**Hand-over after the visit to the harvester builder**

They build light thinning harvesters and need a single-grip harvester head for them: it grips a standing tree, fells it, strips the limbs, measures the stem and cuts it to length. They want 60 a year, and their own fitters will service it in the forest.

What they ask for:
- Stems up to 450 mm and 400 kg, and tops down to 70 mm.
- Hardwood limbs up to 80 mm. Allow 37 kN on any one delimbing edge.
- Feeding at 3.5 m/s, and 16 kN of pull at low speed.
- At most 800 kg for everything below the crane tip, and at most 1.3 m along the stem, hoses aside. Longer heads follow crooked stems badly.
- Turning through at least 270° under the crane. Tilting from 5° past upright to 20° past level.
- Length in steps of 5 mm or finer, and diameter, both sent to the cab.
- Work from -30 to +50 °C, in rain, snow and bark.
- Chain shot guarding to ISO 11837.
- When the cab's stop button is pressed, saw and feed stop but the stem stays held.

What it must fit: a 35 mm pin at the crane tip; 200 l/min of oil at 280 bar, with return and a separate case drain; two lines for turning the head, worked by the crane's own valve; 24 V DC and CAN.

Works cost should stay under 35,000 euros.

The maker is a mid-sized machinery firm with welding, machining, plate and sheet work, and painting. Its regular suppliers cover foundry and forge work, heat treatment, gears, plating, plastics, rubber, electronics and hydraulics.

---

**1. What sets the loads**

- A 400 kg stem at 3.5 m/s carries ½ × 400 × 3.5² = 2.5 kJ. An 80 mm limb at 37 kN takes at most 3.0 kJ, so momentum and pull must share the cut.
- At the mass limits, head and stem together hang 1,200 kg, or 11.8 kN, on the crane.
- Hydraulic parts must stand 280 bar; the 250 bar cylinders of tilt, arms and knives sit behind 250 bar reliefs.

**2. One pair of feed rollers**

Two pairs would grip better. The chosen layout is 1,179 mm long, from the catcher screw on the saw box to the top knife's nose. A second pair of 290 mm rollers in line would make at least 1,469 mm, over the limit.

One pair therefore does all the pulling, and each motor needs 16,000 / 2 × 0.145 = 1,160 Nm. At 250 bar and 90% efficiency:

- 315 cm³ gives 1,130 Nm: too little.
- 500 cm³ needs 230 l/min for the pair at 3.5 m/s: too much oil.
- 375 cm³ gives 1,340 Nm and needs 173 l/min.

We take 375 cm³. The pair pulls 2 × 1,340 / 0.145 = 18.5 kN.

The rollers cradle the stem from below, their axes leaning 25° on a stem of about 150 mm. Each arm's 50 mm cylinder gives at least 4 kNm, about 15 kN at the roller's middle. The pull then needs a grip of 9.2 / 15 = 0.61, too much to expect of rubber on icy bark, so each roller carries six toothed rings of wear steel.

**3. Keeping the stem in the middle**

Two free arms would let a crooked stem wander. A 20 mm tie rod links them on 100 mm levers, bowing over the stem through slots in the frame. One blocked arm puts an estimated 66 kN and 720 MPa on it, so it is wear steel, not S355.

Above the stem, a waisted idle roller takes about 30 kN from the feed rollers. Skid plates would drag under that force.

**4. Knives that pass each other**

Two upper knives in one plane would collide on a small top. They sit 130 mm apart along the stem, each in its own 110 mm bay between 20 mm bulkheads. A single lower knife supports the butt, and a fixed top knife strips the upper side.

A limb at the middle of an upper knife's blade pushes 257 mm from its pin. The bushes see 37 × 257 / 130 = 73 kN each, and the knife's hub, less its cross-pin hole, about 37,000 × 257 / 40,800 = 230 MPa. The knives are cast 42CrMo4, hardened at their edges. Webs tie the bulkheads' horns to the belly plate.

**5. Cutting 450 mm in one pass**

The saw pivots 385 mm from the largest stem's centre, so its far side is 610 mm away. Bar and chain reach 633 mm. The 93° swing takes the cutting run of the chain right through the wood. A 19 cm³ motor drives the sprocket directly, and the bar swings about the same axis, so no belt or gear is needed. A 10 mm wear-steel guard stands in the chain's plane behind the sprocket.

**6. Hanging, turning and tilting**

An arch carries the frame on two side pivots. It is a box of 10 mm plates between 6 and 8 mm straps, with about 40% of the steel of a solid leg of that outline (2,420 against 6,000 mm²). This serves the mass limit.

Two 40 mm cylinders push on cranks. At 250 bar each gives 31.4 kN, and a stud's 80 mm root sees 31,400 × 102 / 50,300 = 64 MPa. The arch's studs see more: 31,400 × 31 / 6,280 = 155 MPa at the weld round their 40 mm collars, and 195 MPa in their 30 mm journals. Their fatigue life has to be worked out; they may need to be thicker. Rated torque is 3 kNm. About 550 kg with its centre 0.4 m off the axis would need 2.2 kNm; this is an estimate.

Because 270° is enough, the hoses pass outside a bought rotator, which avoids an oil swivel. It is rated at 70 kN against 11.8 kN hanging.

**7. Valves on the head**

Valves on the carrier would send two hoses per function along the crane. With a manifold on the head, three hoses and one cable supply everything but the rotator. Each feed motor has its own valve, and the saw is fed straight from the inlets.

Closed-centre valves hold arms and knives when the stop button cuts the coils' supply. Tilt and measuring arm float. A sealed module drives 15 coils and talks CAN.

A closed spool still leaks, so after a stop arms and knives slowly lose their grip, and the stem could fall on someone. Before release, their closing lines need pilot-operated check valves that are held open in work, so that the grip can give way to a thicker stem, and that shut at a stop and pass the leakage test. The model doesn't have these check valves yet. Their pilot line and their room have to be worked out:

- The crane's oil can stay under pressure at a stop, so the pilot line needs a valve of its own that empties it when the coils lose their supply. That is a sixteenth coil, and the 15 two-core leads take 30 of their plug's 31 poles.
- Check valves stacked under the function valves would lift them by about 40 mm, and the cover leaves only 7 mm over the upper knives' valve.

The four lines cross the tilt joint in free loops over 1,040 mm long, with nothing clamped between. With the head fully up, their ends are about 460 mm apart.

**8. Measuring**

A 160 mm toothed wheel turns a 256-pulse encoder: 503 / 256 = 2.0 mm a step. The feed rollers may slip, so they are not used for length. Angle sensors on the upper knives give the diameter.

**Making, at 60 a year**

- Frame, arch and arms: laser-cut and folded S355, with flame-cut 25 mm brackets and lugs, welded; pivots are bored in line afterwards. A cast frame would need large patterns for only 60 pours a year.
- Moving knives: sand-cast, with draft and a parting through the spine, then milled and ground. Two patterns serve 180 castings a year.
- Skid, tie rod, bar holder, roller rings, fixed knives, shot guard and measuring wheel: laser-cut wear steel. Welded ones go on warm.
- Roller shells: 10 mm strip, rolled and welded shut.
- Pins: turned 42CrMo4; pivot and cylinder pins are hardened and ground. Bushes: turned bronze.
- Inner roller, bosses, housings, trunnion caps and sensor caps: turned S355.
- Manifold, junction block and measuring arm: milled steel, plated.
- Valve cover and cylinder guards: folded DC01 sheet.
- Module: milled aluminium case, cut lid and gasket, four-layer board.
- Bought: rotator and link, motors, nine cylinders in three bores, valves, saw bar, chain, sprocket and tensioner, bearings, sensors, hoses, buffers and fasteners.

**Assembly**

1. Weld the frame, with the oil tank on a still bare deck; bore and paint.
2. Fit manifold, feed valves and inlet elbows, then the small valves except the tilt valve. This leaves spanner room at the elbows.
3. Fit tie rod, arm cylinders, inner roller and measuring unit.
4. Fit saw, arms, knives and control module.
5. Pin on the arch; add tilt cylinders, tilt valve, hoses, cover and hose guards.

**Service:** each roller comes off with five screws and the top knife with four. The main pivots have grease nipples; the rolling bearings are sealed.

**Check against the brief**

| Target | Verdict |
|---|---|
| 450 mm stem | Met: 464 mm between the open rollers; the saw reaches 23 mm past the far side |
| 400 kg | To be tested; the rollers lift with about 11 kN on the largest stem, against 3.9 kN |
| 70 mm top | Met: rollers and upper knives close on 50 mm |
| 80 mm limb, 37 kN | To be tested; an upper knife's hub and bushes are worked out for a limb at mid-blade; a limb at the tip, the lower knife with its closer bushes, the welds and the top knife are not, and must be before release |
| 16 kN pull | To be tested; the motors give 18.5 kN at 250 bar, but the teeth's grip on icy bark is not known |
| 3.5 m/s | Met by calculation: it takes 173 of the 200 l/min |
| 800 kg | Met: 700 kg, estimated |
| 1.3 m | Met: 1.18 m |
| Turn 270° | 300° at the rotator; the hoses at both ends of travel are to be tested |
| Tilt | Met: 8° past upright, 27° past level |
| Length step, diameter | 2.0 mm, met; accuracy on bark to be tested |
| -30 to +50 °C, wet | To be tested |
| ISO 11837 | Guard fitted; to be tested |
| Stop holds the stem | Saw and feed stop when their coils lose supply. Hold not yet met: with the valves' centre positions alone the grip leaks away (see 7); leakage to be tested |
| Crane pin, oil, 24 V, CAN | Met, except that strength is not yet shown: 35 mm link pins; 173 of 200 l/min at 3.5 m/s; ports for return, case drain and both rotator lines; one cable for 24 V and CAN. The strength of manifold and junction block at 280 bar is still to be calculated |
| 35,000 euros | Not costed, which must come before release; the S355 weldment, two knife patterns, three cylinder bores and direct drives serve it |

**Weak spots**

- On a 450 mm stem the rollers push only 12° toward the frame and touch it near their motor ends. The driver must bring the head home with the crane. We must ask the builder whether that will do; if not, the arms' pivots must go lower and the rollers nearer to them, or the stem would miss the rollers' motor ends.
- Full pull is expected only up to about 2.5 m/s.
- The tie rod is highly stressed when one arm is blocked. Its fatigue at 720 MPa needs a calculation, and perhaps a deeper rod.

design.py (build123d, millimetres) builds the pieces and their assembly, and ends with product, the parts list, where each made piece names the folder of its shop programs. Part 1 of 5:

FILE: design.py
"""Single-grip harvester head for stems up to 450 mm.

Head coordinates: X across, Y along the stem toward the treetop from the face of the end plate,
Z from the stem's contact line toward the valve cover. Arch coordinates start on the tilt axis.
Pieces that come in pairs are drawn for the left side; the right copy is turned half round.
"""
import math

from build123d import *


LEFT, RIGHT = SIDES = (-1, 1)
STEM = 450
PLAY = 0.05  # off the shaft in running and slip fits
PRESS = 1 / 600  # of a bush's diameter; pressing closes its bore by three quarters of that
SEAT_FIT = 0.02  # off a bearing's seat, N7
LEAD = 1  # lead-in chamfers
SLOT_PLAY = 0.2  # each side of a plate in its slot
SEAM = 0.3  # each side of an open corner that is welded
# ISO 228 pipe threads: major diameter, pitch
G1_4, G3_8, G1_2, G3_4, G1 = (13.16, 1.337), (16.66, 1.337), (20.96, 1.814), (26.44, 1.814), (33.25, 2.309)

HANG_HEIGHT = 674.5
TILT_Y, TILT_Z = 360, 250
PITCH = 20

ROTATOR_RANGE = (-150, 150)
TILT_RANGE = (-7, 118)
ARM_RANGE, RIGHT_ARM_RANGE = (-19, 60), (-21, 60)  # the tie rod keeps the right arm within a quarter of a degree of the left
LOWER_KNIFE_RANGE = (-10, 66)
UPPER_KNIFE_RANGE = (-24, 74)  # they close on a 50 mm top
SAW_RANGE = (0, 93)
MEASURE_RANGE = (-5, 15)

# Frame
END_T, FRONT_T, BULKHEAD_T, BRACKET_T, SIDE_T, DECK_T, SKID_T, WALL_T, RIB_T, STRIP_T = 12, 15, 20, 25, 10, 10, 12, 10, 8, 6
BAY = 110
KNIFE_BULKHEAD_Y = END_T + BAY
FRONT_BULKHEAD_Y, REAR_BULKHEAD_Y = 318, 628
MID_BULKHEAD_Y = REAR_BULKHEAD_Y + BULKHEAD_T + BAY
TOP_PLATE_Y = MID_BULKHEAD_Y + BULKHEAD_T + BAY
SIDE_X = 124  # inner face of a side plate
SKID_Z, SKID_HALF = 8, 140
BELLY_Z = SKID_Z + SKID_T
DECK_Z, DECK_HALF, DECK_END_Y = 206, 160, 815
DECK_TOP = DECK_Z + DECK_T
CROSSING_Z = 110  # where the slots of side plates and bulkheads meet
TAB_Z, TAB_PROUD = (22, 126), 3
BRACKET_X, BRACKET_Z = DECK_HALF + BRACKET_T, 150  # a tilt bracket's outer face and lower edge
HORN_R, HORN_NIPPLE_ANGLE = 46, -52
# Webs lead the thrust of knives and rollers from each horn into the frame: root, slope and length
WEB_ROOT, HORN_WEB, ARM_GUSSET, GUSSET_FOOT = (-SKID_HALF, SKID_Z + 1), (27, 58), (29, 185), 130
LOWER_WEB_ROOT, LOWER_WEB = (-SIDE_X - SIDE_T, 26), (7, 166)
SIDE_RIB_W, SIDE_RIB_Z = 45, 118  # stiffens each side plate where the upper knife's cylinder pushes and passes
BUFFER_X, BUFFER_Z, BUFFER_D, BUFFER_H, PAD_T = 245, 138, 50, 28, 10  # the legs meet these a degree before the head stands fully up
DOUBLER_HALF, DOUBLER_Z, DOUBLER_T = 118, (28, 98), 5
FIXED_KNIFE_T, KNIFE_BEVEL, EDGE_LAND = 10, 30, 0.6
REVERSE_KNIFE_HALF, REVERSE_KNIFE_REACH = 110, 52
# The top knife is a trough that touches the largest stem with its middle and with both wings
TOP_KNIFE_HALF, TOP_KNIFE_Y, TOP_KNIFE_SWEEP, TANG_HALF = 66, (790, 990), 55, 42
WING_L, WING_ANGLE, WING_R = 110, 32, 80
TOP_KNIFE_SCREWS = [(x, y) for x in (-24, 24) for y in (812, 856)]

# Pins and bushes
PIVOT_D, PIVOT_STEP_D, PIVOT_THREAD, PIVOT_THREAD_L, RELIEF_D, RELIEF_L = 40, 32, 24, 37, 19.6, 5
STEP_SHORT = 3  # the step ends inside its lug
SOCKET_ACROSS, SOCKET_PILOT_D, PIN_KEY_L = 12.1, 11.8, 12  # a hexagon key holds the pin while its nut is turned
BUSH_D, BUSH_FLANGE_D, BUSH_FLANGE_T, BUSH_L = 48, 60, 3, 32
TUBE_D, TUBE_BORE, TUBE_STOCK, BUSH_SEAT_L, SHORT_TUBE = 65, 45, 1, 35, 100  # a short tube is bored right through
PIN_D, SMALL_PIN_D, STUD_D, TIE_PIN_D = 25, 16, 30, 30
PIN_HEAD_T, TILT_PIN_HEAD_T, END_PLAY = 5, 6, 0.5
# A spring pin in the lug stands in a notch of a pin's head and keeps it from turning: head and keeper's distance, by the pin's diameter
KEEPER_D, KEEPER_L, NOTCH_W, KEPT = 6, 12, 6.5, {SMALL_PIN_D: (32, 14.5), PIN_D: (42, 19.5), TIE_PIN_D: (48, 22)}
CLEVIS_HEAD, AXLE_HEAD, TILT_PIN_HEAD = (24, 19), (48, 41), (55, 46)  # heads with flats for a spanner: diameter, width across
LUG_T, FORK_GAP, EYE_W = 12, 34, 32
EYE_R, TILT_EYE_R, BUSHED_EYE_R = 28, 33, 24  # round ISO 12240 bearings GE 25 and GE 30, and round a bronze bush
FORK = FORK_GAP + 2 * LUG_T
SMALL_EYE_W, SMALL_EYE_R = 20, 15
PORT_BLOCK = (44, 14, 22)  # on each cylinder: length, height, width
KNIFE_BOSS_D, KNIFE_BOSS_T = 70, 14

# Arch: a box of two plates between straps; corners are (x, z, radius) on the plates' edge
ARCH_HALF, STRAP_HALF, ARCH_PLATE_T, INNER_STRAP_T = 40, 43, 10, 8
LEG_IN, LEG_OUT = 211, 272
CROWN_Z, CROWN_HALF, CROWN_T = 596, 90, 20
OUTER_EDGE = [(LEG_OUT, 70, 15), (296, 562, 80)]
INNER_EDGE = [(LEG_IN, 188, 21), (240, 387, 21), (199, 429, 15), (171, 503, 33)]
PLATE_FOOT_Z = 36
LEG_TUBE_X = (202, 281)
TILT_BOSS_D, TILT_SPIGOT_D, TILT_SOCKET_X, TILT_FLOOR_X = 80, 60, 150, 140  # the boss passes through its bracket; a screw draws the pin onto its floor
TILT_BOSS_X = LEG_TUBE_X[0] - BUSH_FLANGE_T - END_PLAY
TILT_CYLINDER_X, TILT_TOP = 287, (-100, 530)
TILT_LUG_X, TILT_LUG_T = 231, 25
TILT_PORTS, TILT_PORT_HALF, TILT_ELBOW_OUT, TILT_ELBOW_L = [(211, 27), (233, 27)], 20, (20, 40), 46  # ports on both sides of each tilt cylinder, and the hose ends in them
CRANK_R, CRANK_ANGLE, CRANK_D, CRANK_ROOT_D, CRANK_SPIGOT_D = 145, 62, 64, 80, 60  # 64 MPa at the weld under 250 bar
DOWN_BUFFER, DOWN_BUFFER_H = (241, 117), 15  # on the legs; the crank studs meet them two degrees before the head is fully down
GUARD_T, GUARD_HALF, GUARD_FRONT, GUARD_SPAN, GUARD_SCREWS = 2, 28, 35, (-14, 348), (107, 270)
ROTATOR_Y, ROTATOR_D, ROTATOR_CIRCLE, ROTATOR_PILOT_D = 58, 175, 140, 60
ROTOR_H, STATOR_H, EAR_Z, LINK_PIN_D, LINK_W, LINK_L = 36, 150, 250, 35, 70, 150  # above the stator
BLOCK_HALF, BLOCK_Y, BLOCK_Z = 93, (-225, -170), (550, 668)
BLOCK_PORT_X, BLOCK_ROWS, BLOCK_GALLERY_Y = (-68, -23, 23, 68), (640, 576), -188
BLOCK_CORNER, BLOCK_GALLERY_END = 6, 572
BLOCK_SCREW_X, BLOCK_SCREW_Z, BLOCK_PLATE_T, GUSSET_X = 43, 606, 15, 60
HOSE_END_L, MAIN_FERRULE_D, DRAIN_FERRULE_D, GUARD_WALL, TILT_HOSE_HOLE = 60, 42, 26, 1.5, (240, 312, 224, 256, 15)
UNION = (114, -62, 560)
# The link's bulkhead has six through ports, where the crane's own lines are screwed in opposite the head's
BOOM_BLOCK_X, BOOM_BLOCK_HALF, BOOM_BLOCK_Z = (-60, -20), 188, 76
BOOM_PORTS, BOOM_ROTATOR_PORTS, ROTATOR_PORTS = (-160, -105, 105, 160), (-58, 58), (-30, 5)

# Roller arms: a along the roller's axis, n toward the stem, both from the pivot
ARM_PIVOT, ARM_LEAN, ROLLER_Y = (-335, -90), 25, 465  # the pivot
CHEEK_Z = 110  # inner face of a cheek from the roller's centre
ARM_LUG = (-142, 48)
ARM_CYLINDER_Z = CHEEK_Z - FORK_GAP / 2
ARM_CYLINDER_BASE = (85, 172)
MOTOR_N, MOTOR_PLATE_A, MOTOR_PLATE_T = -70, 145, 20
MOTOR_BODY_D, MOTOR_FLANGE_D, MOTOR_FLANGE_T, MOTOR_CIRCLE, MOTOR_BACK_A = 160, 210, 18, 186, 48
ROLLER_A, ROLLER_W, ROLLER_D, SHELL_D, RING_ROOT_D = 191, 135, 290, 246, 266
SHELL_T, SHELL_ARC = 10, 359.7  # the seam is welded
RINGS, RING_T, RING_PITCH, RING_TEETH = 6, 10, 22, 28
DISC_A, DISC_T, HUB_CIRCLE, HUB_PILOT_D = 262, 15, 100, 62
BELLY_N, CHEEK_N = -166, -124
TIE_R, TIE_T, TIE_GAP, TIE_ANGLES = 100, 20, 21, {LEFT: 120, RIGHT: -30}
TIE_EYE_R, TIE_BUSH_D, TIE_NIPPLE_ANGLES = 32, 36, {LEFT: 180, RIGHT: -60}
TIE_Y = ROLLER_Y + CHEEK_Z + LUG_T + TIE_GAP / 2
TIE_SLOT, TIE_SLOT_Z, TIE_BRIDGE_HALF = TIE_T + 5, 186, 100
# The tie rod passes round the stem, and is deepest where it lies furthest off its pins' line; one blocked arm puts 66 kN on it, 720 MPa. Circles (x, z, radius)
TIE_BELLY = [(-173, -26, -90), (66, -28, -77), (181, -52, 40), (158, -132, -20), (222, -176, 36)]
TIE_BACK = [(241, -82, -37), (70, 0, 140), (-189, 66, 70)]
ARM_TUBE_Y = (FRONT_BULKHEAD_Y + FRONT_T + BUSH_FLANGE_T + END_PLAY, REAR_BULKHEAD_Y - BUSH_FLANGE_T - END_PLAY)

# Knives: edge and spine from the pivot, as corners with radii
KNIFE_W, BEVEL_W, SPINE_W, HUB_R, TAIL_R = 100, 17, 14, 34, 29
HUB_L = BAY - 2 * (BUSH_FLANGE_T + END_PLAY)
LOWER_PIVOT, LOWER_TAIL, TRUNNION = (-343, -22), (-92, -2), (-243, 136)
LOWER_EDGE = [(62, -32), (130, -26, 50), (232, -108, 130), (345, -103, 200), (415, -74)]
LOWER_SPINE = [(48, -96), (140, -133, 400), (258, -178, 190), (384, -150, 120), (430, -86)]
UPPER_PIVOT, UPPER_TAIL, UPPER_CYLINDER_BASE = (-270, -45), (-62, 79), (85, 106)
UPPER_EDGE = [(60, -22), (138, -22, 45), (228, -118, 110), (305, -118, 110), (358, -106)]  # its shoulder takes the stem's flank
UPPER_SPINE = [(44, -86), (120, -108, 200), (206, -180, 130), (312, -170, 130), (366, -124)]
PIN_HEAD_SIDE = {"lower": -1, "upper": 1}
FORK_FLOOR = {"lower": (133, 35), "upper": (116, 40)}  # direction and distance of the slot's floor
CROSS_PIN_D, CROSS_PIN_Z, CROSS_PIN_ANGLE = 10, 40, 45
CAP_D, CAP_T, CAP_CIRCLE, CAP_SLEEVE_D, CAP_REACH = 78, 6, 58, 40, 18
TRUNNION_BUSH_D, TRUNNION_BUSH_L, TRUNNION_END = 30, 18, BAY / 2 - 1
SENSOR_CAP_D, SENSOR_CAP_CIRCLE, SENSOR_CAP_T, SENSOR_CAP_H, SENSOR_D = 84, 68, 8, 28, 18
MAGNET_D, MAGNET_T, MAGNET_HOLDER_D, MAGNET_PROUD, MAGNET_GAP = 10, 4, 16, 7, 1.5  # brass keeps each magnet clear of the steel that carries it

# Saw box: u runs down the box, v across it; sizes are the inside's
BOX_SLOPE, BOX_DEPTH, BOX_CHAMFER = 35, 164, 33
BOX_TOP_V, BOX_KNEE_V = 217, 160
BOX_HEAD = [(-330, 104), (-330, BOX_KNEE_V), (-250, BOX_TOP_V)]
BOX_TIP = [(462, BOX_TOP_V), (462, BOX_KNEE_V), (443, 112), (388, 66)]
BOX_WINDOWS, BOX_WINDOW, BOX_WINDOW_Z = (-100, 5, 110, 215), (80, 42), 35  # let sawdust out, clear of the chain's plane and of the sprocket
SHOT_GUARD_U, SHOT_GUARD_V, SHOT_GUARD_Z = 395, 100, 68  # chain shot guard behind the sprocket, ISO 11837
PLATE_BEND_R = 15
SAW_AXIS = (331, 144)
SAW_PILOT_D, SAW_FLANGE, SAW_FLANGE_T, SAW_SHAFT_D = 72, (92, 124), 16, 25
SAW_SCREWS = [(x, y) for x in (-32, 32) for y in (-50, 50)]
SWING_BEARING = (60, 85, 13)  # 6912
HOUSING_D, HOUSING_Z, HOUSING_CIRCLE, HOUSING_LIP, HOUSING_TAP_L = 116, (6, 52), 101, 2, 18
HOLDER_T, SEAT_T, BAR_T, CLAMP_T = 12, 16, 6, 12
BAR_Z = HOUSING_Z[1] + HOLDER_T + SEAT_T
BAR_TAIL, BAR_L, BAR_NOSE_R, SPROCKET_R, BAR_SLOT, BAR_BOLTS = 62, 590, 32, 40, 15, (78, 116)  # 0.404 inch chain, 13 teeth
SEAT_X, SEAT_HALF = (48, 136), 28  # all but bar and chain stays within 140 of the axis, and bark comes no nearer than 153
SEAT_SCREWS, SEAT_GRIP = [(x, y) for x in (62, 122) for y in (-19, 19)], 7.5
SAW_LEVER_R, SAW_LEVER_ANGLE, SAW_CYLINDER_BASE, SAW_CYLINDER_Z = 106, 20, (-35, 170), 26
HOME_SENSOR, SAW_HOSE_HOLE = (213, 168), (122, 182)

# Inner roller and measuring unit
IDLER_Z, IDLER_W, IDLER_D, IDLER_WAIST_D, IDLER_BEARING, AXLE_CAP_T = 58, 160, 130, 120, (35, 72, 28), 10
MEASURE_PIVOT, MEASURE_AXLE, MEASURE_LUG, MEASURE_BASE = (80, 85), (152, -13), (0, 87), (270, 172)
MEASURE_X, MEASURE_ARM_T, MEASURE_HEAD_R, TONGUE_T, RIB_GAP = -51, 52, 38, 16, 58
MEASURE_HUB_R, MEASURE_NIPPLE_ANGLE = 22, 215
SMALL_BUSH_D, SMALL_BUSH_L, SMALL_BUSH_FLANGE_D, SMALL_BUSH_FLANGE_T = 22, 16, 30, 2.5
WHEEL_D, WHEEL_T, WHEEL_TEETH, WHEEL_CIRCLE, WHEEL_PILOT_D = 160, 10, 30, 42, 20
WHEEL_FLANGE_D, WHEEL_SHIELD_GAP, WHEEL_TAP_L = 62, 1.5, 14  # the flange shields the bearing's seal
WHEEL_BEARING, ENCODER_SPIGOT_L, ENCODER_D, ENCODER_T, LID_T, LID_CIRCLE = (25, 52, 15), 2, 46, 14, 5, 64
WHEEL_CLEAR_D, ENCODER_SEAT_D, ENCODER_GAP, ENCODER_PAD_T, LID_TAP_L = 46, 46.2, 1.6, 2, 14

# Valve bay
MANIFOLD_HALF, MANIFOLD_Y, MANIFOLD_H = 60, (335, 782), 75
INLET_Y, INLET_X, GALLERY_X, GALLERY_D, GALLERY_DEPTH, PORT_DEPTH = 558, 30, 20, 20, 55, 24
SLANT_X, SAW_PORT_DEPTH, SAW_WAY_D = 16, 42, 19
SMALL_VALVES = {"tilt": 362, "lower knife": 611, "measuring": 659, "arms": 707, "upper knives": 755}
FLOATING = ("tilt", "measuring")
LARGE_VALVES = {LEFT: 422, RIGHT: 494}  # one for each feed motor
# ISO 4401 mounting faces as the standard gives them: from screw F1, with y running down the face
SIZE_03 = {"P": (21.5, 25.9), "T": (21.5, 5.1), "A": (12.7, 15.5), "B": (30.2, 15.5), "F1": (0, 0), "F2": (40.5, -0.75), "F3": (40.5, 31.75), "F4": (0, 31)}
SIZE_05 = {"P": (27, 6.3), "T": (3.2, 32.5), "A": (16.7, 21.4), "B": (37.3, 21.4), "F1": (0, 0), "F2": (54, 0), "F3": (54, 46), "F4": (0, 46)}
# The same about their middles, with y along the stem; size 05 is turned half round, which brings its T over the return gallery
SMALL_FACE = {name: (x - 20.25, 15.5 - y) for name, (x, y) in SIZE_03.items()}
LARGE_FACE = {name: (27 - x, y - 23) for name, (x, y) in SIZE_05.items()}
SMALL_VALVE_SCREWS, LARGE_VALVE_SCREWS = ([face[f"F{k}"] for k in (1, 2, 3, 4)] for face in (SMALL_FACE, LARGE_FACE))
MANIFOLD_SCREWS = [(x, y) for x in (-42, 42) for y in (435, 733)]
TWIN_OUT, TWIN_DROP, TWIN_HALF = 22, 18, 9.5
# Swivel elbows with steel tails, so that the 5/8 inch hoses start in line with their runs: how far out of the port, how far down, and on to the ferrule's end
TAIL_D, TAIL_BORE, TAIL_R, FERRULE_D, FERRULE_L = 20, 15, 26, 28, 40
NEAR_TAIL, FAR_TAIL, SAW_TAIL = (26, 106, 66), (26, 128, -66), (58, 56, 0)
UNION_THREAD, UNION_DROP, UNION_THREAD_L, UNION_NUT_L = (26, 1.5), 52, 10, 18  # ISO 8434-1 18 L: a feed hose's elbow is screwed onto its adaptor from under the deck
FAR_LEAN, SAW_LEAN = {LEFT: 0, RIGHT: 6}, {LEFT: 95, RIGHT: -90}
LARGE_PORT_Y = {LEFT: 3, RIGHT: -6}  # each keeps 4 mm from the slanted way beside it
ELBOW_H, ELBOW_R, ELBOW_ANGLE, ELBOW_REACH, ELBOW_FERRULE_D = 85, 36, 45, 65, 40
# The tank's front wall is its floor when the head stands up to fell: the pump draws next to it, and the filler is then at the top
TANK_HALF, TANK_Y, TANK_H, TANK_T, FILLER, PUMP = 155, (118, 222), 104, 3, (130, 193), (130, 147)
MODULE, CASE, CASE_WALL, CASE_FLOOR, CASE_CORNER = (-62, 275), (150, 100, 62), 8, 10, 14  # 44 over the board, for its plugs and their wires
MOUNT_H, MOUNT_PLACES = 15, [(x, y) for x in (-84, 84) for y in (-36, 36)]
LID_SCREWS = [(x, y) for x in (-69, 69) for y in (-44, 44)]
BOARD, BOARD_CORNER, BOARD_HOLES, STANDOFF_H = (130, 80, 1.6), 12, [(x, y) for x in (-56, 56) for y in (-31, 31)], 6
MODULE_LID_T, SOCKET_X, SOCKET_THREAD, STANDOFF_TAP_L = 5, (-35, 35), 25, 7.5
BOOT_D, BOOT_TOP = 42, 48
GASKET_T, REBATE_DEPTH, REBATE_W = 2, 1.6, 4  # the lid seats on the rim and squeezes the gasket by a fifth

# Valve cover, inside; the brow is given as (y, z)
COVER_T, COVER_FOOT_Z, COVER_TOP_Z, COVER_SHOULDER_Z = 1.5, 222, 446, 384
COVER_HALF, COVER_TOP_HALF = BRACKET_X + RIB_T, 158
COVER_BROW, COVER_TOP_Y, COVER_BACK_Y, COVER_TAIL = (116, 338), (300, 690), 758, (135, 815)  # behind the arch
COVER_SCREWS = [(165, 238), (590, 238)]
HOSE_WINDOW_HALF, HOSE_WINDOW_END_Y = 120, 580


# ---------------------------------------------------------------- geometry
def polar(r, angle, about=(0, 0)):
    return about[0] + r * math.cos(math.radians(angle)), about[1] + r * math.sin(math.radians(angle))


def turn(point, angle, about=(0, 0)):
    """A point given from `about`, turned round it."""
    return polar(math.hypot(*point), angle + math.degrees(math.atan2(point[1], point[0])), about)


def ring_of(circle, count, start=0):
    return [polar(circle / 2, start + 360 * k / count) for k in range(count)]


def boxed(u, v):
    """Saw box coordinates as X and Z of the head."""
    return turn((u, v), -BOX_SLOPE)


def other_side(corners):
    return [(-x, *rest) for x, *rest in reversed(corners)]


def rounded_path(corners, closed=False):
    """Lines and arcs along corners (x, y) or (x, y, radius)."""
    points, stops = [Vector(c[0], c[1]) for c in corners], []
    for k, (corner, p) in enumerate(zip(corners, points)):
        if len(corner) < 3 or not corner[2] or not closed and k in (0, len(points) - 1):
            stops.append((p, None, p))
            continue
        back, on = (points[k - 1] - p).normalized(), (points[(k + 1) % len(points)] - p).normalized()
        half = math.radians(back.get_angle(on)) / 2
        reach = corner[2] / math.tan(half)
        stops.append((p + back * reach, p + (back + on).normalized() * corner[2] * (1 / math.sin(half) - 1), p + on * reach))
    edges = []
    for (start, middle, end), after in zip(stops, stops[1:] + [stops[0] if closed else None]):
        if middle is not None:
            edges.append(Edge.make_three_point_arc(start, middle, end))
        if after and (after[0] - end).length > 1e-6:
            edges.append(Edge.make_line(end, after[0]))
    return edges


def beside(corners, gap):
    """The corners of the path that runs `gap` to the left of an open one."""
    points = [Vector(c[0], c[1]) for c in corners]
    lefts = [Vector(0, 0, 1).cross(b - a).normalized() for a, b in zip(points, points[1:])]
    moved = []
    for corner, p, a, b in zip(corners, points, [lefts[0]] + lefts, lefts + [lefts[-1]]):
        q = p + (a + b) * gap / (1 + a.dot(b))
        moved.append((q.X, q.Y, corner[2] - math.copysign(1, a.cross(b).Z) * gap if len(corner) > 2 and corner[2] else 0))
    return moved


def upright(edges):
    face = Face(Wire(edges))
    return face if face.normal_at().Z > 0 else -face


def outline(corners):
    """A polygon with rounded corners."""
    return upright(rounded_path(corners, closed=True))


def belt(circles):
    """The outline drawn tight, anticlockwise, round circles (x, y, r); a negative r is a hollow, none a sharp corner."""
    circles, spans, edges = [(*c, 0)[:3] for c in circles], [], []
    for (x0, y0, r0), (x1, y1, r1) in zip(circles, circles[1:] + circles[:1]):
        out = math.degrees(math.atan2(y1 - y0, x1 - x0) - math.acos((r0 - r1) / math.hypot(x1 - x0, y1 - y0)))
        spans.append((out, polar(r0, out, (x0, y0)), polar(r1, out, (x1, y1))))
    for (x, y, r), (before, _, start), (after, end, far) in zip(circles, spans[-1:] + spans, spans):
        if r:
            sweep = (after - before) % 360 if r > 0 else -((before - after) % 360)
            edges.append(Edge.make_three_point_arc(start, polar(r, before + sweep / 2, (x, y)), end))
        edges.append(Edge.make_line(end, far))
    return upright(edges)


def band(corners, thickness):
    """The section of a bent strip whose metal lies to the left of the corners (to the right, if negative)."""
    return outline([*corners, *reversed(beside(corners, thickness))])


def window(x0, x1, y0, y1, r=0):
    return outline([(x0, y0, r), (x1, y0, r), (x1, y1, r), (x0, y1, r)])


def cut_out(*faces):
    for face in faces:
        add(face, mode=Mode.SUBTRACT)


def holes(d, *places):
    with Locations(*places):
        Circle(d / 2, mode=Mode.SUBTRACT)


def rod(d, z0, z1, *places, on=Plane.XY, mode=Mode.ADD):
    """Round bosses along the normal of a plane."""
    for x, y in places or [(0, 0)]:
        add(Solid.make_cylinder(d / 2, abs(z1 - z0), Plane(on.from_local_coords((x, y, min(z0, z1))), on.x_dir, on.z_dir)), mode=mode)


def bore(d, z0, z1, *places, on=Plane.XY):
    rod(d, z0, z1, *places, on=on, mode=Mode.SUBTRACT)


def block(x0, x1, y0, y1, z0, z1, mode=Mode.ADD):
    add(Solid.make_box(x1 - x0, y1 - y0, z1 - z0, Plane((x0, y0, z0))), mode=mode)


def hexagon(across, z0, z1, on=Plane.XY, mode=Mode.ADD):
    extrude(on.offset(z0) * outline(ring_of(across / math.cos(math.pi / 6), 6)), z1 - z0, dir=on.z_dir, mode=mode)


def spun(profile):
    """Turns a half section, given as (diameter, z) or (diameter, z, radius), about Z."""
    revolve(Plane.XZ * outline([(d / 2, *rest) for d, *rest in profile]), Axis.Z)


def flats(head, z0, z1):
    """Two flats on a round head, given as (diameter, width across)."""
    for s in SIDES:
        block(*sorted((s * head[1] / 2, s * head[0])), -head[0], head[0], z0, z1, mode=Mode.SUBTRACT)


def keeper(d, pin, toward):
    """Where the keeper of a pin of diameter d stands."""
    return polar(KEPT[d][1], math.degrees(math.atan2(toward[1] - pin[1], toward[0] - pin[0])), pin)


def countersinks(d, top, *places):
    """For ISO 10642 heads, 2.24 d across."""
    for x, y in places:
        add(Solid.make_cone(d / 2, 1.12 * d, 0.62 * d, Plane((x, y, top - 0.62 * d))), mode=Mode.SUBTRACT)


def folded(facets, bends, thickness, radius, inside):
    """Sheet lying outside the flat facets of a convex shell. bends pairs the facets that are one with each other; other shared edges stay open for a weld."""
    facets = [[Vector(p) for p in facet] for facet in facets]
    normals = [Face(Wire.make_polygon(facet)).normal_at() for facet in facets]
    normals = [n if n.dot(facet[0] - Vector(inside)) > 0 else -n for n, facet in zip(normals, facets)]
    solids, hems = [], {}
    for k, (facet, normal) in enumerate(zip(facets, normals)):
        spin = math.copysign(1, sum(a.cross(b).dot(normal) for a, b in zip(facet, facet[1:] + facet[:1])))
        sides = []
        for a, b in zip(facet, facet[1:] + facet[:1]):
            mate = next((j for j, other in enumerate(facets) if j != k and a in other and b in other), None)
            bent = (k, mate) in bends or (mate, k) in bends
            back = radius * math.tan(math.radians(normal.get_angle(normals[mate])) / 2) if bent else SEAM * (mate is not None)
            inward = normal.cross(b - a).normalized() * spin
            sides.append((a + inward * back, (b - a).normalized(), inward, mate))
        points = [p + way * ((q - p).dot(inward) / way.dot(inward)) for (p, way, _, _), (q, _, inward, _) in zip(sides[-1:] + sides, sides)]
        hems.update({(k, side[3]): (a, b) for side, a, b in zip(sides, points, points[1:] + points[:1])})
        solids.append(Solid.extrude(Face(Wire.make_polygon(points)), normal * thickness))
    for k, j in bends:
        way = normals[k].cross(normals[j]).normalized()
        (start, _), spans = hems[k, j], [sorted(p.dot(way) for p in hems[pair]) for pair in ((k, j), (j, k))]
        a, b = (start + way * (s - start.dot(way)) for s in (max(s[0] for s in spans), min(s[1] for s in spans)))
        section = Face(Wire.make_polygon([a, b, b + normals[k] * thickness, a + normals[k] * thickness]))
        solids.append(Solid.revolve(section, normals[k].get_angle(normals[j]), Axis(a - normals[k] * radius, way)))
    return solids[0].fuse(*solids[1:], tol=1e-4).clean()


# ---------------------------------------------------------------- places
ARCH = Pos(0, 0, HANG_HEIGHT)
HEAD = ARCH * Rot(-PITCH, 0, 0) * Pos(0, -TILT_Y, -TILT_Z)
FLIP = Rot(180, 0, 0)
ALONG_X, ALONG_Y = Plane.YZ, Plane((0, 0, 0), (0, 0, 1), (0, 1, 0))  # sketched as (y, z) and (z, x)
CRANK = polar(CRANK_R, 90 + CRANK_ANGLE, (TILT_Y, TILT_Z))
CRANK_ON_ARCH = polar(CRANK_R, 90 + CRANK_ANGLE - PITCH)
SAW_CENTRE = boxed(*SAW_AXIS)
SAW_LEVER = polar(SAW_LEVER_R, SAW_LEVER_ANGLE)
TIE_PINS = {s: polar(TIE_R, TIE_ANGLES[s]) for s in SIDES}
TIE_ENDS = {s: (-s * turn(TIE_PINS[s], -ARM_LEAN, ARM_PIVOT)[0], turn(TIE_PINS[s], -ARM_LEAN, ARM_PIVOT)[1]) for s in SIDES}
ARM_CYLINDER_Y = {s: ROLLER_Y + s * ARM_CYLINDER_Z for s in SIDES}
UPPER_KNIFE_Y = {LEFT: MID_BULKHEAD_Y - BAY / 2, RIGHT: TOP_PLATE_Y - BAY / 2}
LOWER_KNIFE_Y = END_T + BAY / 2
MANIFOLD_TOP = DECK_TOP + MANIFOLD_H
BOOT_Z = DECK_TOP + MOUNT_H + CASE[2] + MODULE_LID_T + BOOT_TOP


def station(y, side=LEFT, on=HEAD):
    """A cross section: x across, y up, z toward the saw end; turned half round for the right side."""
    return on * Pos(0, y, 0) * Rot(0, 0, 90 + 90 * side) * Rot(90, 0, 0)


def lengthwise(x, on=HEAD):
    """A long section: x along the stem, y up, z to the right."""
    return on * Pos(x, 0, 0) * Location(ALONG_X)


def outward(side, x, y, z, on=HEAD):
    """At x from the middle on that side, with z pointing outward."""
    return lengthwise(side * x, on) * Pos(y, z) * Rot(0, 90 - 90 * side, 0)


def aimed(start, target):
    return Pos(*start) * Rot(0, 0, math.degrees(math.atan2(target[1] - start[1], target[0] - start[0])))


class Ram:
    """A cylinder from `base` to the end of a lever that turns about `pivot` through `span`; `spare` is the stroke that is left at each end."""

    def __init__(self, base, pivot, lever, span, piston, tube, rod_d, neck, ports, spare=0):
        self.base, self.tip, self.piston, self.tube, self.rod = base, turn(lever, 0, pivot), piston, tube, rod_d
        self.ports = ports  # where the block with both ports starts, and on which side
        self.length = math.dist(base, self.tip)
        self.shortest, self.longest = sorted(math.dist(base, turn(lever, angle, pivot)) for angle in span)
        self.stroke = math.ceil(self.longest - self.shortest) + 2 * spare
        self.front = round(self.shortest - spare - neck)  # the gland's face
        self.piston_l = piston / 2
        self.room = (self.front - piston / 2 - self.stroke - self.piston_l, self.front - piston / 2)
        self.reach = (self.shortest + self.longest - sum(self.room)) / 2  # from the rod's eye to the middle of the piston
        self.barrel_place = aimed(base, self.tip)
        self.rod_place = self.barrel_place * Pos(self.length, 0)


TILT_RAM = Ram(TILT_TOP, (0, 0), CRANK_ON_ARCH, TILT_RANGE, 40, 48, 22, neck=58, ports=(200, 1), spare=4)
ARM_RAM = Ram(ARM_CYLINDER_BASE, ARM_PIVOT, turn(ARM_LUG, -ARM_LEAN), [-a for a in RIGHT_ARM_RANGE], 50, 58, 28, neck=100, ports=(110, -1))
LOWER_RAM = Ram(TRUNNION, LOWER_PIVOT, LOWER_TAIL, [-a for a in LOWER_KNIFE_RANGE], 50, 60, 22, neck=44, ports=(-50, 1))
UPPER_RAM = Ram(UPPER_CYLINDER_BASE, UPPER_PIVOT, UPPER_TAIL, [-a for a in UPPER_KNIFE_RANGE], 50, 60, 22, neck=58, ports=(60, -1))
SAW_RAM = Ram(boxed(*SAW_CYLINDER_BASE), SAW_CENTRE, turn(SAW_LEVER, 180 - BOX_SLOPE), SAW_RANGE, 25, 35, 14, neck=66, ports=(40, 1))
MEASURE_RAM = Ram(MEASURE_BASE, MEASURE_PIVOT, MEASURE_LUG, MEASURE_RANGE, 25, 35, 14, neck=70, ports=(36, -1))


# ---------------------------------------------------------------- frame
def make_end_plate():
    rim = [boxed(u, v) for u, v, _ in beside([*BOX_HEAD, *BOX_TIP], -2)[1:-1]]
    with BuildPart() as plate:
        with BuildSketch():
            add(belt([(*LOWER_PIVOT, 52), (-258, -46, -30), (0, -STEM / 2, -STEM / 2 - 7), (264, -150, 20), (347, -212, 14), *[(*p, 14) for p in reversed(rim)]]))
            holes(PIVOT_STEP_D, LOWER_PIVOT)
            holes(CAP_SLEEVE_D, TRUNNION)
            holes(8, *[turn(p, 0, TRUNNION) for p in ring_of(CAP_CIRCLE, 3, 90)])
            holes(SAW_PILOT_D, SAW_CENTRE)
            holes(10, *[turn(p, -BOX_SLOPE, SAW_CENTRE) for p in SAW_SCREWS])
            holes(SMALL_PIN_D + 4, SAW_RAM.base)
            holes(12, boxed(*HOME_SENSOR))
            holes(56, boxed(*SAW_HOSE_HOLE))  # hoses to the saw's cylinder and tensioner
            cut_out(*[window(x - SLOT_PLAY, x + SIDE_T + SLOT_PLAY, TAB_Z[0] - SLOT_PLAY, TAB_Z[1] + SLOT_PLAY) for x in (SIDE_X, -SIDE_X - SIDE_T)])
        extrude(amount=END_T)
    return plate.part


def side_plate(side):
    arm_y, knife_y = ARM_CYLINDER_Y[side], UPPER_KNIFE_Y[side]
    with BuildPart() as plate:
        with BuildSketch():
            add(outline([(END_T, BELLY_Z), (TOP_PLATE_Y, BELLY_Z), (TOP_PLATE_Y, 132), (838, 132, 10), (DECK_END_Y + 10, DECK_Z, 10), (END_T, DECK_Z)]))
            add(window(-TAB_PROUD, END_T, *TAB_Z))
            cut_out(*[window(y - SLOT_PLAY, y + t + SLOT_PLAY, CROSSING_Z, DECK_Z) for y, t in ((FRONT_BULKHEAD_Y, FRONT_T), (REAR_BULKHEAD_Y, BULKHEAD_T), (MID_BULKHEAD_Y, BULKHEAD_T))])
            cut_out(window(155, 295, 45, 185, 25), window(ROLLER_Y - 45, ROLLER_Y + 45, 125, 198, 15))
            cut_out(window(TIE_Y - TIE_SLOT / 2, TIE_Y + TIE_SLOT / 2, 0, TIE_SLOT_Z, 8), window(arm_y - 32, arm_y + 32 + 10 * (side == RIGHT), 52, 156, 12))
            cut_out(window(knife_y - 36, knife_y + 36, 0, 116, 15))
            holes(44, MEASURE_PIVOT)
            holes(IDLER_BEARING[0], (ROLLER_Y, IDLER_Z))
        extrude(amount=SIDE_T)
    return plate.part


def make_left_side_plate():
    return side_plate(LEFT)


def make_right_side_plate():
    return side_plate(RIGHT)


def crossing_slots():
    return [window(x - SLOT_PLAY, x + SIDE_T + SLOT_PLAY, -20, CROSSING_Z) for x in (SIDE_X, -SIDE_X - SIDE_T)]


def bulkhead_outline(shoulder, *pivots):
    """Symmetric, with a horn round the pivots; shoulder runs from the deck down to the left horn."""
    left = [*shoulder, *[(*pivot, HORN_R) for pivot in pivots], (-SKID_HALF - SLOT_PLAY, SKID_Z), (-SKID_HALF - SLOT_PLAY, BELLY_Z)]
    return belt([*left, *other_side(left)])


def grease_way(side):
    """The plane, on the edge of a horn, from which an M8 x 1 hole runs in to the knife's bush."""
    (x, y), (dx, dy) = polar(HORN_R, HORN_NIPPLE_ANGLE, UPPER_PIVOT), polar(1, HORN_NIPPLE_ANGLE)
    return Plane((-side * x, y, BULKHEAD_T / 2), z_dir=(-side * dx, dy, 0))


def grease_holes(*sides):
    for side in sides:
        bore(8, 1, PIVOT_D / 2 - HORN_R, on=grease_way(side))


def make_front_bulkhead():
    with BuildPart() as plate:
        with BuildSketch():
            add(bulkhead_outline([(-DECK_HALF, DECK_Z), (-DECK_HALF, BRACKET_Z), (-205, BRACKET_Z - 20, 20)], ARM_PIVOT))
            cut_out(*crossing_slots(), window(-5, 108, 70, 194, 20), window(-108, -30, 60, 140, 20))
            holes(PIVOT_STEP_D, ARM_PIVOT, *other_side([ARM_PIVOT]))
        extrude(amount=FRONT_T)
    return plate.part


def make_rear_bulkhead():
    edge = BRACKET_X + 5
    with BuildPart() as plate:
        with BuildSketch():
            add(bulkhead_outline([(-edge, DECK_Z), (-edge - 15, BUFFER_Z + 15, -15), (-262, BUFFER_Z - 15, 15)], ARM_PIVOT, UPPER_PIVOT))
            cut_out(*crossing_slots(), window(-108, 108, 65, 194, 20))
            holes(PIVOT_D, ARM_PIVOT, *other_side([ARM_PIVOT]))
            holes(BUSH_D, UPPER_PIVOT)
            holes(KEPT[TIE_PIN_D][0] + 4, TIE_ENDS[LEFT])  # lets the tie pin through
        extrude(amount=BULKHEAD_T)
        grease_holes(LEFT)
    return plate.part


def make_mid_bulkhead():
    with BuildPart() as plate:
        with BuildSketch():
            add(bulkhead_outline([(-DECK_HALF, DECK_Z), (-DECK_HALF - 40, 150, -30)], UPPER_PIVOT))
            cut_out(*crossing_slots(), window(-108, 108, 65, DECK_Z + 30, 20))
            for pivot in (UPPER_PIVOT, *other_side([UPPER_PIVOT])):
                holes(BUSH_D, pivot)
                holes(6, *[turn(p, 0, pivot) for p in ring_of(SENSOR_CAP_CIRCLE, 3, 90)])
        extrude(amount=BULKHEAD_T)
        grease_holes(*SIDES)
    return plate.part


def make_top_plate():
    """Its belly backs the top knife's wings. The right horn carries a knife; the left one keeps branches off the diameter sensor behind it."""
    knee = (-TOP_KNIFE_HALF, SKID_Z - FIXED_KNIFE_T + 2)
    left = [(-172, 112, 20), (*UPPER_PIVOT, HORN_R), (-206, -72, -16), polar(WING_L, 180 + WING_ANGLE, knee), knee]
    with BuildPart() as plate:
        with BuildSketch():
            add(belt([*left, *other_side(left)]))
            holes(BUSH_D, *other_side([UPPER_PIVOT]))
            holes(PIVOT_D + 2, UPPER_PIVOT)  # lets the left knife's pin through
            cut_out(window(-106, 106, 76, 150, 20), window(-TANG_HALF - SLOT_PLAY, TANG_HALF + SLOT_PLAY, -20, SKID_Z))
        extrude(amount=BULKHEAD_T)
        grease_holes(RIGHT)
    return plate.part


def make_knife_bulkhead():
    wall = -SIDE_X - SIDE_T
    with BuildPart() as plate:
        with BuildSketch():
            add(belt([(*LOWER_PIVOT, 52), (-SKID_HALF, BELLY_Z), (wall, BELLY_Z), (wall, DECK_Z), (-COVER_HALF - 6, DECK_Z), (-COVER_HALF - 6, 262), (-222, 252, 10)]))
            holes(PIVOT_D, LOWER_PIVOT)
            holes(CAP_SLEEVE_D, TRUNNION)
            holes(8, *[turn(p, 0, TRUNNION) for p in ring_of(CAP_CIRCLE, 3, 90)])
            cut_out(window(-198, -146, 45, 165, 20))
        extrude(amount=END_T)
    return plate.part


def make_skirt():
    with BuildPart() as plate:
        with BuildSketch():
            add(window(0, 125, 0, BAY))
        extrude(amount=STRIP_T)
    return plate.part


def bay_web(length):
    with BuildPart() as web:
        with BuildSketch():
            add(window(0, length, -BAY / 2, BAY / 2))
        extrude(amount=WALL_T)
    return web.part


def make_horn_web():
    return bay_web(HORN_WEB[1])


def make_lower_web():
    return bay_web(LOWER_WEB[1])


def make_side_rib():
    return bay_web(SIDE_RIB_W)


def make_arm_gusset():
    with BuildPart() as gusset:
        with BuildSketch():
            add(outline([(0, 0), (ARM_GUSSET[1], 0), (ARM_GUSSET[1], 10), (125, 20, 30), (15, GUSSET_FOOT), (0, GUSSET_FOOT)]))
        extrude(amount=FRONT_T)
    return gusset.part


def make_skid():
    with BuildPart() as plate:
        with BuildSketch():
            add(window(-SKID_HALF, SKID_HALF, END_T, TOP_PLATE_Y))
            cut_out(window(-114, 25, 45, 316, 15), window(-IDLER_W / 2 - 4, IDLER_W / 2 + 4, ROLLER_Y - 70, ROLLER_Y + 70, 10))
            cut_out(*[window(*sorted((s * TIE_BRIDGE_HALF, s * 2 * SKID_HALF)), TIE_Y - TIE_SLOT / 2, TIE_Y + TIE_SLOT / 2, 6) for s in SIDES])
            holes(13.5, *TOP_KNIFE_SCREWS)
            holes(30, *MANIFOLD_SCREWS[1::2])
        extrude(amount=SKID_T)
    return plate.part


def make_knife_backing():
    with BuildPart() as plate:
        with BuildSketch():
            add(window(-TANG_HALF, TANG_HALF, TOP_KNIFE_SCREWS[0][1] - 22, TOP_PLATE_Y - 4, 8))
            holes(12, *TOP_KNIFE_SCREWS)
        extrude(amount=LUG_T)
    return plate.part


def make_bay_front():
    with BuildPart() as plate:
        with BuildSketch():
            add(outline([(-COVER_HALF, DECK_TOP), (COVER_HALF, DECK_TOP), (COVER_HALF, COVER_BROW[1], 8), (-COVER_HALF, COVER_BROW[1], 8)]))
        extrude(amount=STRIP_T)
    return plate.part


def make_deck():
    with BuildPart() as plate:
        with BuildSketch():
            add(window(-DECK_HALF, DECK_HALF, END_T, DECK_END_Y))
            for s in SIDES:
                x0, x1 = sorted((s * (MANIFOLD_HALF + 2), s * 122))
                cut_out(window(x0, x1, 400, 535, 15), window(x0, x1, 660, 795, 15))
            cut_out(window(32, 122, 228, 314, 20), window(138, DECK_HALF + 10, 225, 300, 10), window(-DECK_HALF - 10, -138, 40, 100, 8))
            holes(11, *MANIFOLD_SCREWS)
            holes(6, *[turn(p, 0, MODULE) for p in MOUNT_PLACES])
        extrude(amount=DECK_T)
    return plate.part


def make_tilt_bracket():
    front = KNIFE_BULKHEAD_Y + END_T
    with BuildPart() as plate:
        with BuildSketch():
            add(belt([(front, BRACKET_Z), (220, BRACKET_Z + 12, 12), (*MEASURE_BASE, -20), (320, BRACKET_Z + 12, 12), (400, BRACKET_Z + 12, 12), (442, 176, -20), (490, 176, -20), (530, TIE_SLOT_Z + 12, 12), (REAR_BULKHEAD_Y, TIE_SLOT_Z), (REAR_BULKHEAD_Y - 12, 246, 12),
                      (TILT_Y + 100, 500, -220), (*CRANK, CRANK_ROOT_D / 2 + 8), (front + 12, 246, 12)]))
            holes(TILT_SPIGOT_D + 2 * SLOT_PLAY, (TILT_Y, TILT_Z))
            holes(CRANK_SPIGOT_D, CRANK)
            holes(12, *COVER_SCREWS)
            cut_out(window(*TILT_HOSE_HOLE))
        extrude(amount=BRACKET_T)
    return plate.part


def boss(outside, inside, length):
    with BuildPart() as ring:
        spun([(inside, 0), (outside, 0), (outside, length - 2 * LEAD), (outside - 4 * LEAD, length), (inside + LEAD, length), (inside, length - LEAD / 2)])
    return ring.part


def make_knife_boss():
    return boss(KNIFE_BOSS_D, PIVOT_STEP_D, KNIFE_BOSS_T)


def make_tilt_boss(stock=0):
    """stock lies in the pin's socket until the boss is welded in."""
    length, sunk, floor = (x - BRACKET_X for x in (TILT_BOSS_X, TILT_FLOOR_X, TILT_SOCKET_X))
    with BuildPart() as hub:
        spun([(17.5, sunk), (TILT_SPIGOT_D - 2 * LEAD, sunk), (TILT_SPIGOT_D, sunk + LEAD), (TILT_SPIGOT_D, 0), (TILT_BOSS_D, 0), (TILT_BOSS_D, length - 2 * LEAD), (TILT_BOSS_D - 4 * LEAD, length),
              (PIVOT_D + LEAD, length), (PIVOT_D - 2 * stock, length - LEAD / 2 - stock), (PIVOT_D - 2 * stock, floor), (17.5, floor)])
    return hub.part


def make_axle_boss():
    return boss(49, IDLER_BEARING[0] + 0.5, SIDE_X - IDLER_W / 2)


def stud(spigot_d, spigot_l, collar, d, length, thread):
    """A welded-in journal for a cylinder's eye; z = 0 is the face that it stands on, and collar gives the corners from there to the eye."""
    seat, spigot_d, d = collar[-1][1], spigot_d - 2 * SLOT_PLAY, d - PLAY
    end = seat + length
    with BuildPart() as part:
        spun([(0, -spigot_l), (spigot_d - 2 * LEAD, -spigot_l), (spigot_d, LEAD - spigot_l), (spigot_d, 0), *collar, (d, seat), (d, end - LEAD), (d - 2 * LEAD, end), (0, end)])
        bore(thread, end, end - 2.5 * thread)
    return part.part


def make_crank_stud():
    seat = TILT_CYLINDER_X - EYE_W / 2 - END_PLAY - BRACKET_X
    return stud(CRANK_SPIGOT_D, BRACKET_T, [(CRANK_ROOT_D, 0), (CRANK_ROOT_D, 8), (CRANK_D, 18), (CRANK_D, seat - 4), (40, seat - 2), (40, seat)], STUD_D, EYE_W + 2 * END_PLAY, 12)


def make_arch_stud():
    return stud(STUD_D, TILT_LUG_T, [(40, 0), (40, TILT_CYLINDER_X - EYE_W / 2 - END_PLAY - TILT_LUG_X - TILT_LUG_T)], STUD_D, EYE_W + 2 * END_PLAY, 12)


def make_saw_stud():
    return stud(SMALL_PIN_D + 4, HOLDER_T, [(28, 0), (28, SAW_CYLINDER_Z - SMALL_EYE_W / 2 - END_PLAY)], SMALL_PIN_D, SMALL_EYE_W + 2 * END_PLAY, 8)


BASE_KEEPER_WAY = (1, -1)


def make_base_lug():
    foot = SIDE_X - ARM_CYLINDER_BASE[0]
    with BuildPart() as lug:
        with BuildSketch():
            add(belt([(0, 0, 26), (foot, -42), (foot, 26)]))
            holes(PIN_D, (0, 0))
            holes(KEEPER_D, keeper(PIN_D, (0, 0), BASE_KEEPER_WAY))
        extrude(amount=LUG_T)
    return lug.part


def make_measuring_rib():
    with BuildPart() as rib:
        with BuildSketch():
            add(outline([(END_T, 55), (108, 55, 20), (122, 155, 20), (FRONT_BULKHEAD_Y, 155), (FRONT_BULKHEAD_Y, DECK_Z), (END_T, DECK_Z)]))
            cut_out(window(170, 250, 183, DECK_Z + 10, 8))
            holes(SMALL_PIN_D, MEASURE_PIVOT, MEASURE_BASE)
            holes(KEEPER_D, *[keeper(SMALL_PIN_D, pin, (pin[0], DECK_Z)) for pin in (MEASURE_PIVOT, MEASURE_BASE)])
        extrude(amount=RIB_T)
    return rib.part


def make_buffer_pad():
    with BuildPart() as pad:
        with BuildSketch():
            RectangleRounded(BUFFER_D + 4, BUFFER_D + 4, 12)
            holes(10, (0, 0))
        extrude(amount=PAD_T)
    return pad.part


def make_cover_lug():
    with BuildPart() as lug:
        with BuildSketch():
            RectangleRounded(30, 26, 5)
            holes(8, (0, 0))
        extrude(amount=RIB_T)
    return lug.part


def make_doubler():
    with BuildPart() as plate:
        with BuildSketch():
            add(window(-DOUBLER_HALF, DOUBLER_HALF, *DOUBLER_Z, 5))
        extrude(amount=DOUBLER_T)
    return plate.part


def bevel(start, end, on=Plane.XY):
    """Grinds the edge that runs from start to end on a plane, with the metal on its left."""
    start, end, run = on.from_local_coords(start), on.from_local_coords(end), FIXED_KNIFE_T / math.tan(math.radians(KNIFE_BEVEL))
    way = (end - start).normalized()
    section = Plane(start - way * 50, on.z_dir.cross(way), way) * outline([(0, EDGE_LAND), (run, EDGE_LAND + FIXED_KNIFE_T), (0, EDGE_LAND + FIXED_KNIFE_T)])
    extrude(section, (end - start).length + 100, dir=way, mode=Mode.SUBTRACT)


def trough(angle):
    """The plane that touches the top knife's hollow face where that has turned by `angle`, plus on the right."""
    (x, z), (nx, nz) = polar(WING_R, 90 - angle, (math.copysign(TOP_KNIFE_HALF - WING_BEND, angle) if angle else 0, -WING_R)), polar(1, 90 - angle)
    return Plane((x, 0, z), (nz, 0, -nx), (nx, 0, nz))


REVERSE_EDGE = [(-REVERSE_KNIFE_HALF, -REVERSE_KNIFE_REACH), (REVERSE_KNIFE_HALF, -REVERSE_KNIFE_REACH)]
WING_BEND = WING_R * math.tan(math.radians(WING_ANGLE / 2))
WING_EDGES = {s: [(s * (WING_L - WING_BEND), TOP_KNIFE_Y[1] - TOP_KNIFE_SWEEP), (0, TOP_KNIFE_Y[1])][::s] for s in SIDES}
# The bevel is ground in flats: on the nose, round both bends and along the swept wings
NOSE_EDGE = [(s * TANG_HALF, TOP_KNIFE_Y[1]) for s in (RIGHT, LEFT)]
TOP_EDGES = {0: [NOSE_EDGE], **{s * WING_ANGLE / 2: [NOSE_EDGE] for s in SIDES}, **{s * WING_ANGLE: [NOSE_EDGE, WING_EDGES[s]] for s in SIDES}}


def make_reverse_knife():
    with BuildPart() as knife:
        extrude(outline([*REVERSE_EDGE, (REVERSE_KNIFE_HALF, 0), (-REVERSE_KNIFE_HALF, 0)]), FIXED_KNIFE_T)
        bevel(*REVERSE_EDGE)
    return knife.part


def top_knife_blank():
    left, (tail, nose) = [polar(WING_L, 180 + WING_ANGLE, (-TOP_KNIFE_HALF, 0)), (-TOP_KNIFE_HALF, 0, WING_R)], TOP_KNIFE_Y
    with BuildPart() as blank:
        extrude(Plane.XZ.offset(-tail) * band([*left, *other_side(left)], FIXED_KNIFE_T), nose - tail, dir=(0, 1, 0))
        for s, edge in WING_EDGES.items():
            extrude(trough(s * WING_ANGLE) * outline([*edge, (s * (WING_L - WING_BEND), nose)]), 2 * FIXED_KNIFE_T, both=True, mode=Mode.SUBTRACT)
            block(*sorted((s * TANG_HALF, s * 200)), tail, TOP_PLATE_Y + BULKHEAD_T, -100, 20, mode=Mode.SUBTRACT)  # the wings bear on the top plate
    return blank.part

def make_top_knife():
    with BuildPart() as knife:
        add(top_knife_blank())
        for angle, edges in TOP_EDGES.items():
            for edge in edges:
                bevel(*edge, trough(angle))
        bore(13.5, 0, FIXED_KNIFE_T, *TOP_KNIFE_SCREWS)
        for x, y in TOP_KNIFE_SCREWS:
            add(Solid.make_cone(13.44, 6, 7.44, Plane((x, y, 0))), mode=Mode.SUBTRACT)  # ISO 10642 M12
    return knife.part


# ---------------------------------------------------------------- saw box, drawn in (u, v, height over the end plate)
def box_height(v):
    return BOX_DEPTH - BOX_CHAMFER * max(v - BOX_KNEE_V, 0) / (BOX_TOP_V - BOX_KNEE_V)


def make_saw_box():
    roof = lambda points: [(u, v, box_height(v)) for u, v in points]
    head, tip = roof(BOX_HEAD), roof(BOX_TIP)
    facets = [[*head[:2], *tip[1:]], [*head[1:], *tip[:2]], [head[2], tip[0], (*BOX_TIP[0], 0), (*BOX_HEAD[2], 0)]]
    with BuildPart() as box:
        add(folded(facets, [(0, 1), (1, 2)], WALL_T, PLATE_BEND_R, (0, 150, 50)))
        with BuildSketch(Plane.XZ.offset(-BOX_TOP_V)):
            with Locations(*[(u, BOX_WINDOW_Z) for u in BOX_WINDOWS]):
                RectangleRounded(*BOX_WINDOW, 18)
        extrude(amount=-WALL_T, mode=Mode.SUBTRACT)
        bore(13.5, BOX_DEPTH, BOX_DEPTH + WALL_T, SAW_AXIS)
    return box.part


def box_wall(points):
    gap = 0.1
    line = [(u, v) for u, v, _ in beside(points, gap)]
    facets = [[(*a, 0), (*b, 0), (*b, box_height(q[1]) - gap), (*a, box_height(p[1]) - gap)] for a, b, p, q in zip(line, line[1:], points, points[1:])]
    with BuildPart() as wall:
        add(folded(facets, [(k, k + 1) for k in range(len(facets) - 1)], WALL_T, PLATE_BEND_R, (0, 150, 50)))
    return wall.part


def make_saw_box_head():
    return box_wall(BOX_HEAD)


def make_saw_box_tip():
    with BuildPart() as wall:
        add(box_wall(BOX_TIP))
        notch = window(-10, 14, HOUSING_Z[1] - 5, HOUSING_Z[1] + HOLDER_T + 5, 5)  # the bar holder's lever swings into it
        extrude(aimed(BOX_TIP[-1], BOX_TIP[-2]) * (Plane.XZ * notch), 2 * WALL_T, both=True, mode=Mode.SUBTRACT)
    return wall.part


def make_saw_box_strip():
    with BuildPart() as strip:
        with BuildSketch():
            add(window(12, math.dist(BOX_HEAD[0], BOX_TIP[-1]) - 12, 3, 19, 5))
        extrude(amount=STRIP_T)
    return strip.part


def make_saw_motor_guard():
    with BuildPart() as guard:
        extrude(band([(150, BOX_TOP_V), (440, BOX_TOP_V, 30), (456, 140, PLATE_BEND_R), (402, 34)], WALL_T), 150, dir=(0, 0, -1))
    return guard.part


def make_chain_shot_guard():
    roof = [(BOX_TOP_V, box_height(BOX_TOP_V), PLATE_BEND_R + 1), (BOX_KNEE_V, BOX_DEPTH, PLATE_BEND_R + 1), (SHOT_GUARD_V, BOX_DEPTH)]
    with BuildPart() as guard:
        with BuildSketch():
            add(outline([(SHOT_GUARD_V, SHOT_GUARD_Z, 8), (BOX_TOP_V, SHOT_GUARD_Z), *roof]))
        extrude(amount=WALL_T)
    return guard.part


def make_chain_catcher():
    with BuildPart() as catcher:
        spun([(0, 0), (23, 0), (36, -12), (36, -50), (78, -50), (80, -50 - LEAD), (80, -58 + LEAD), (78, -58), (0, -58)])
        bore(12, 0, -26)
    return catcher.part


# ---------------------------------------------------------------- arch
def make_arch_plate():
    right = [(LEG_IN, PLATE_FOOT_Z), (LEG_OUT, PLATE_FOOT_Z), *OUTER_EDGE, (CROWN_HALF, CROWN_Z)]
    with BuildPart() as plate:
        with BuildSketch():
            add(outline([*right, *other_side(right), *other_side(INNER_EDGE)[::-1], *INNER_EDGE[::-1]]))
            holes(10, DOWN_BUFFER, *other_side([DOWN_BUFFER]))
        extrude(amount=ARCH_PLATE_T)
    return plate.part
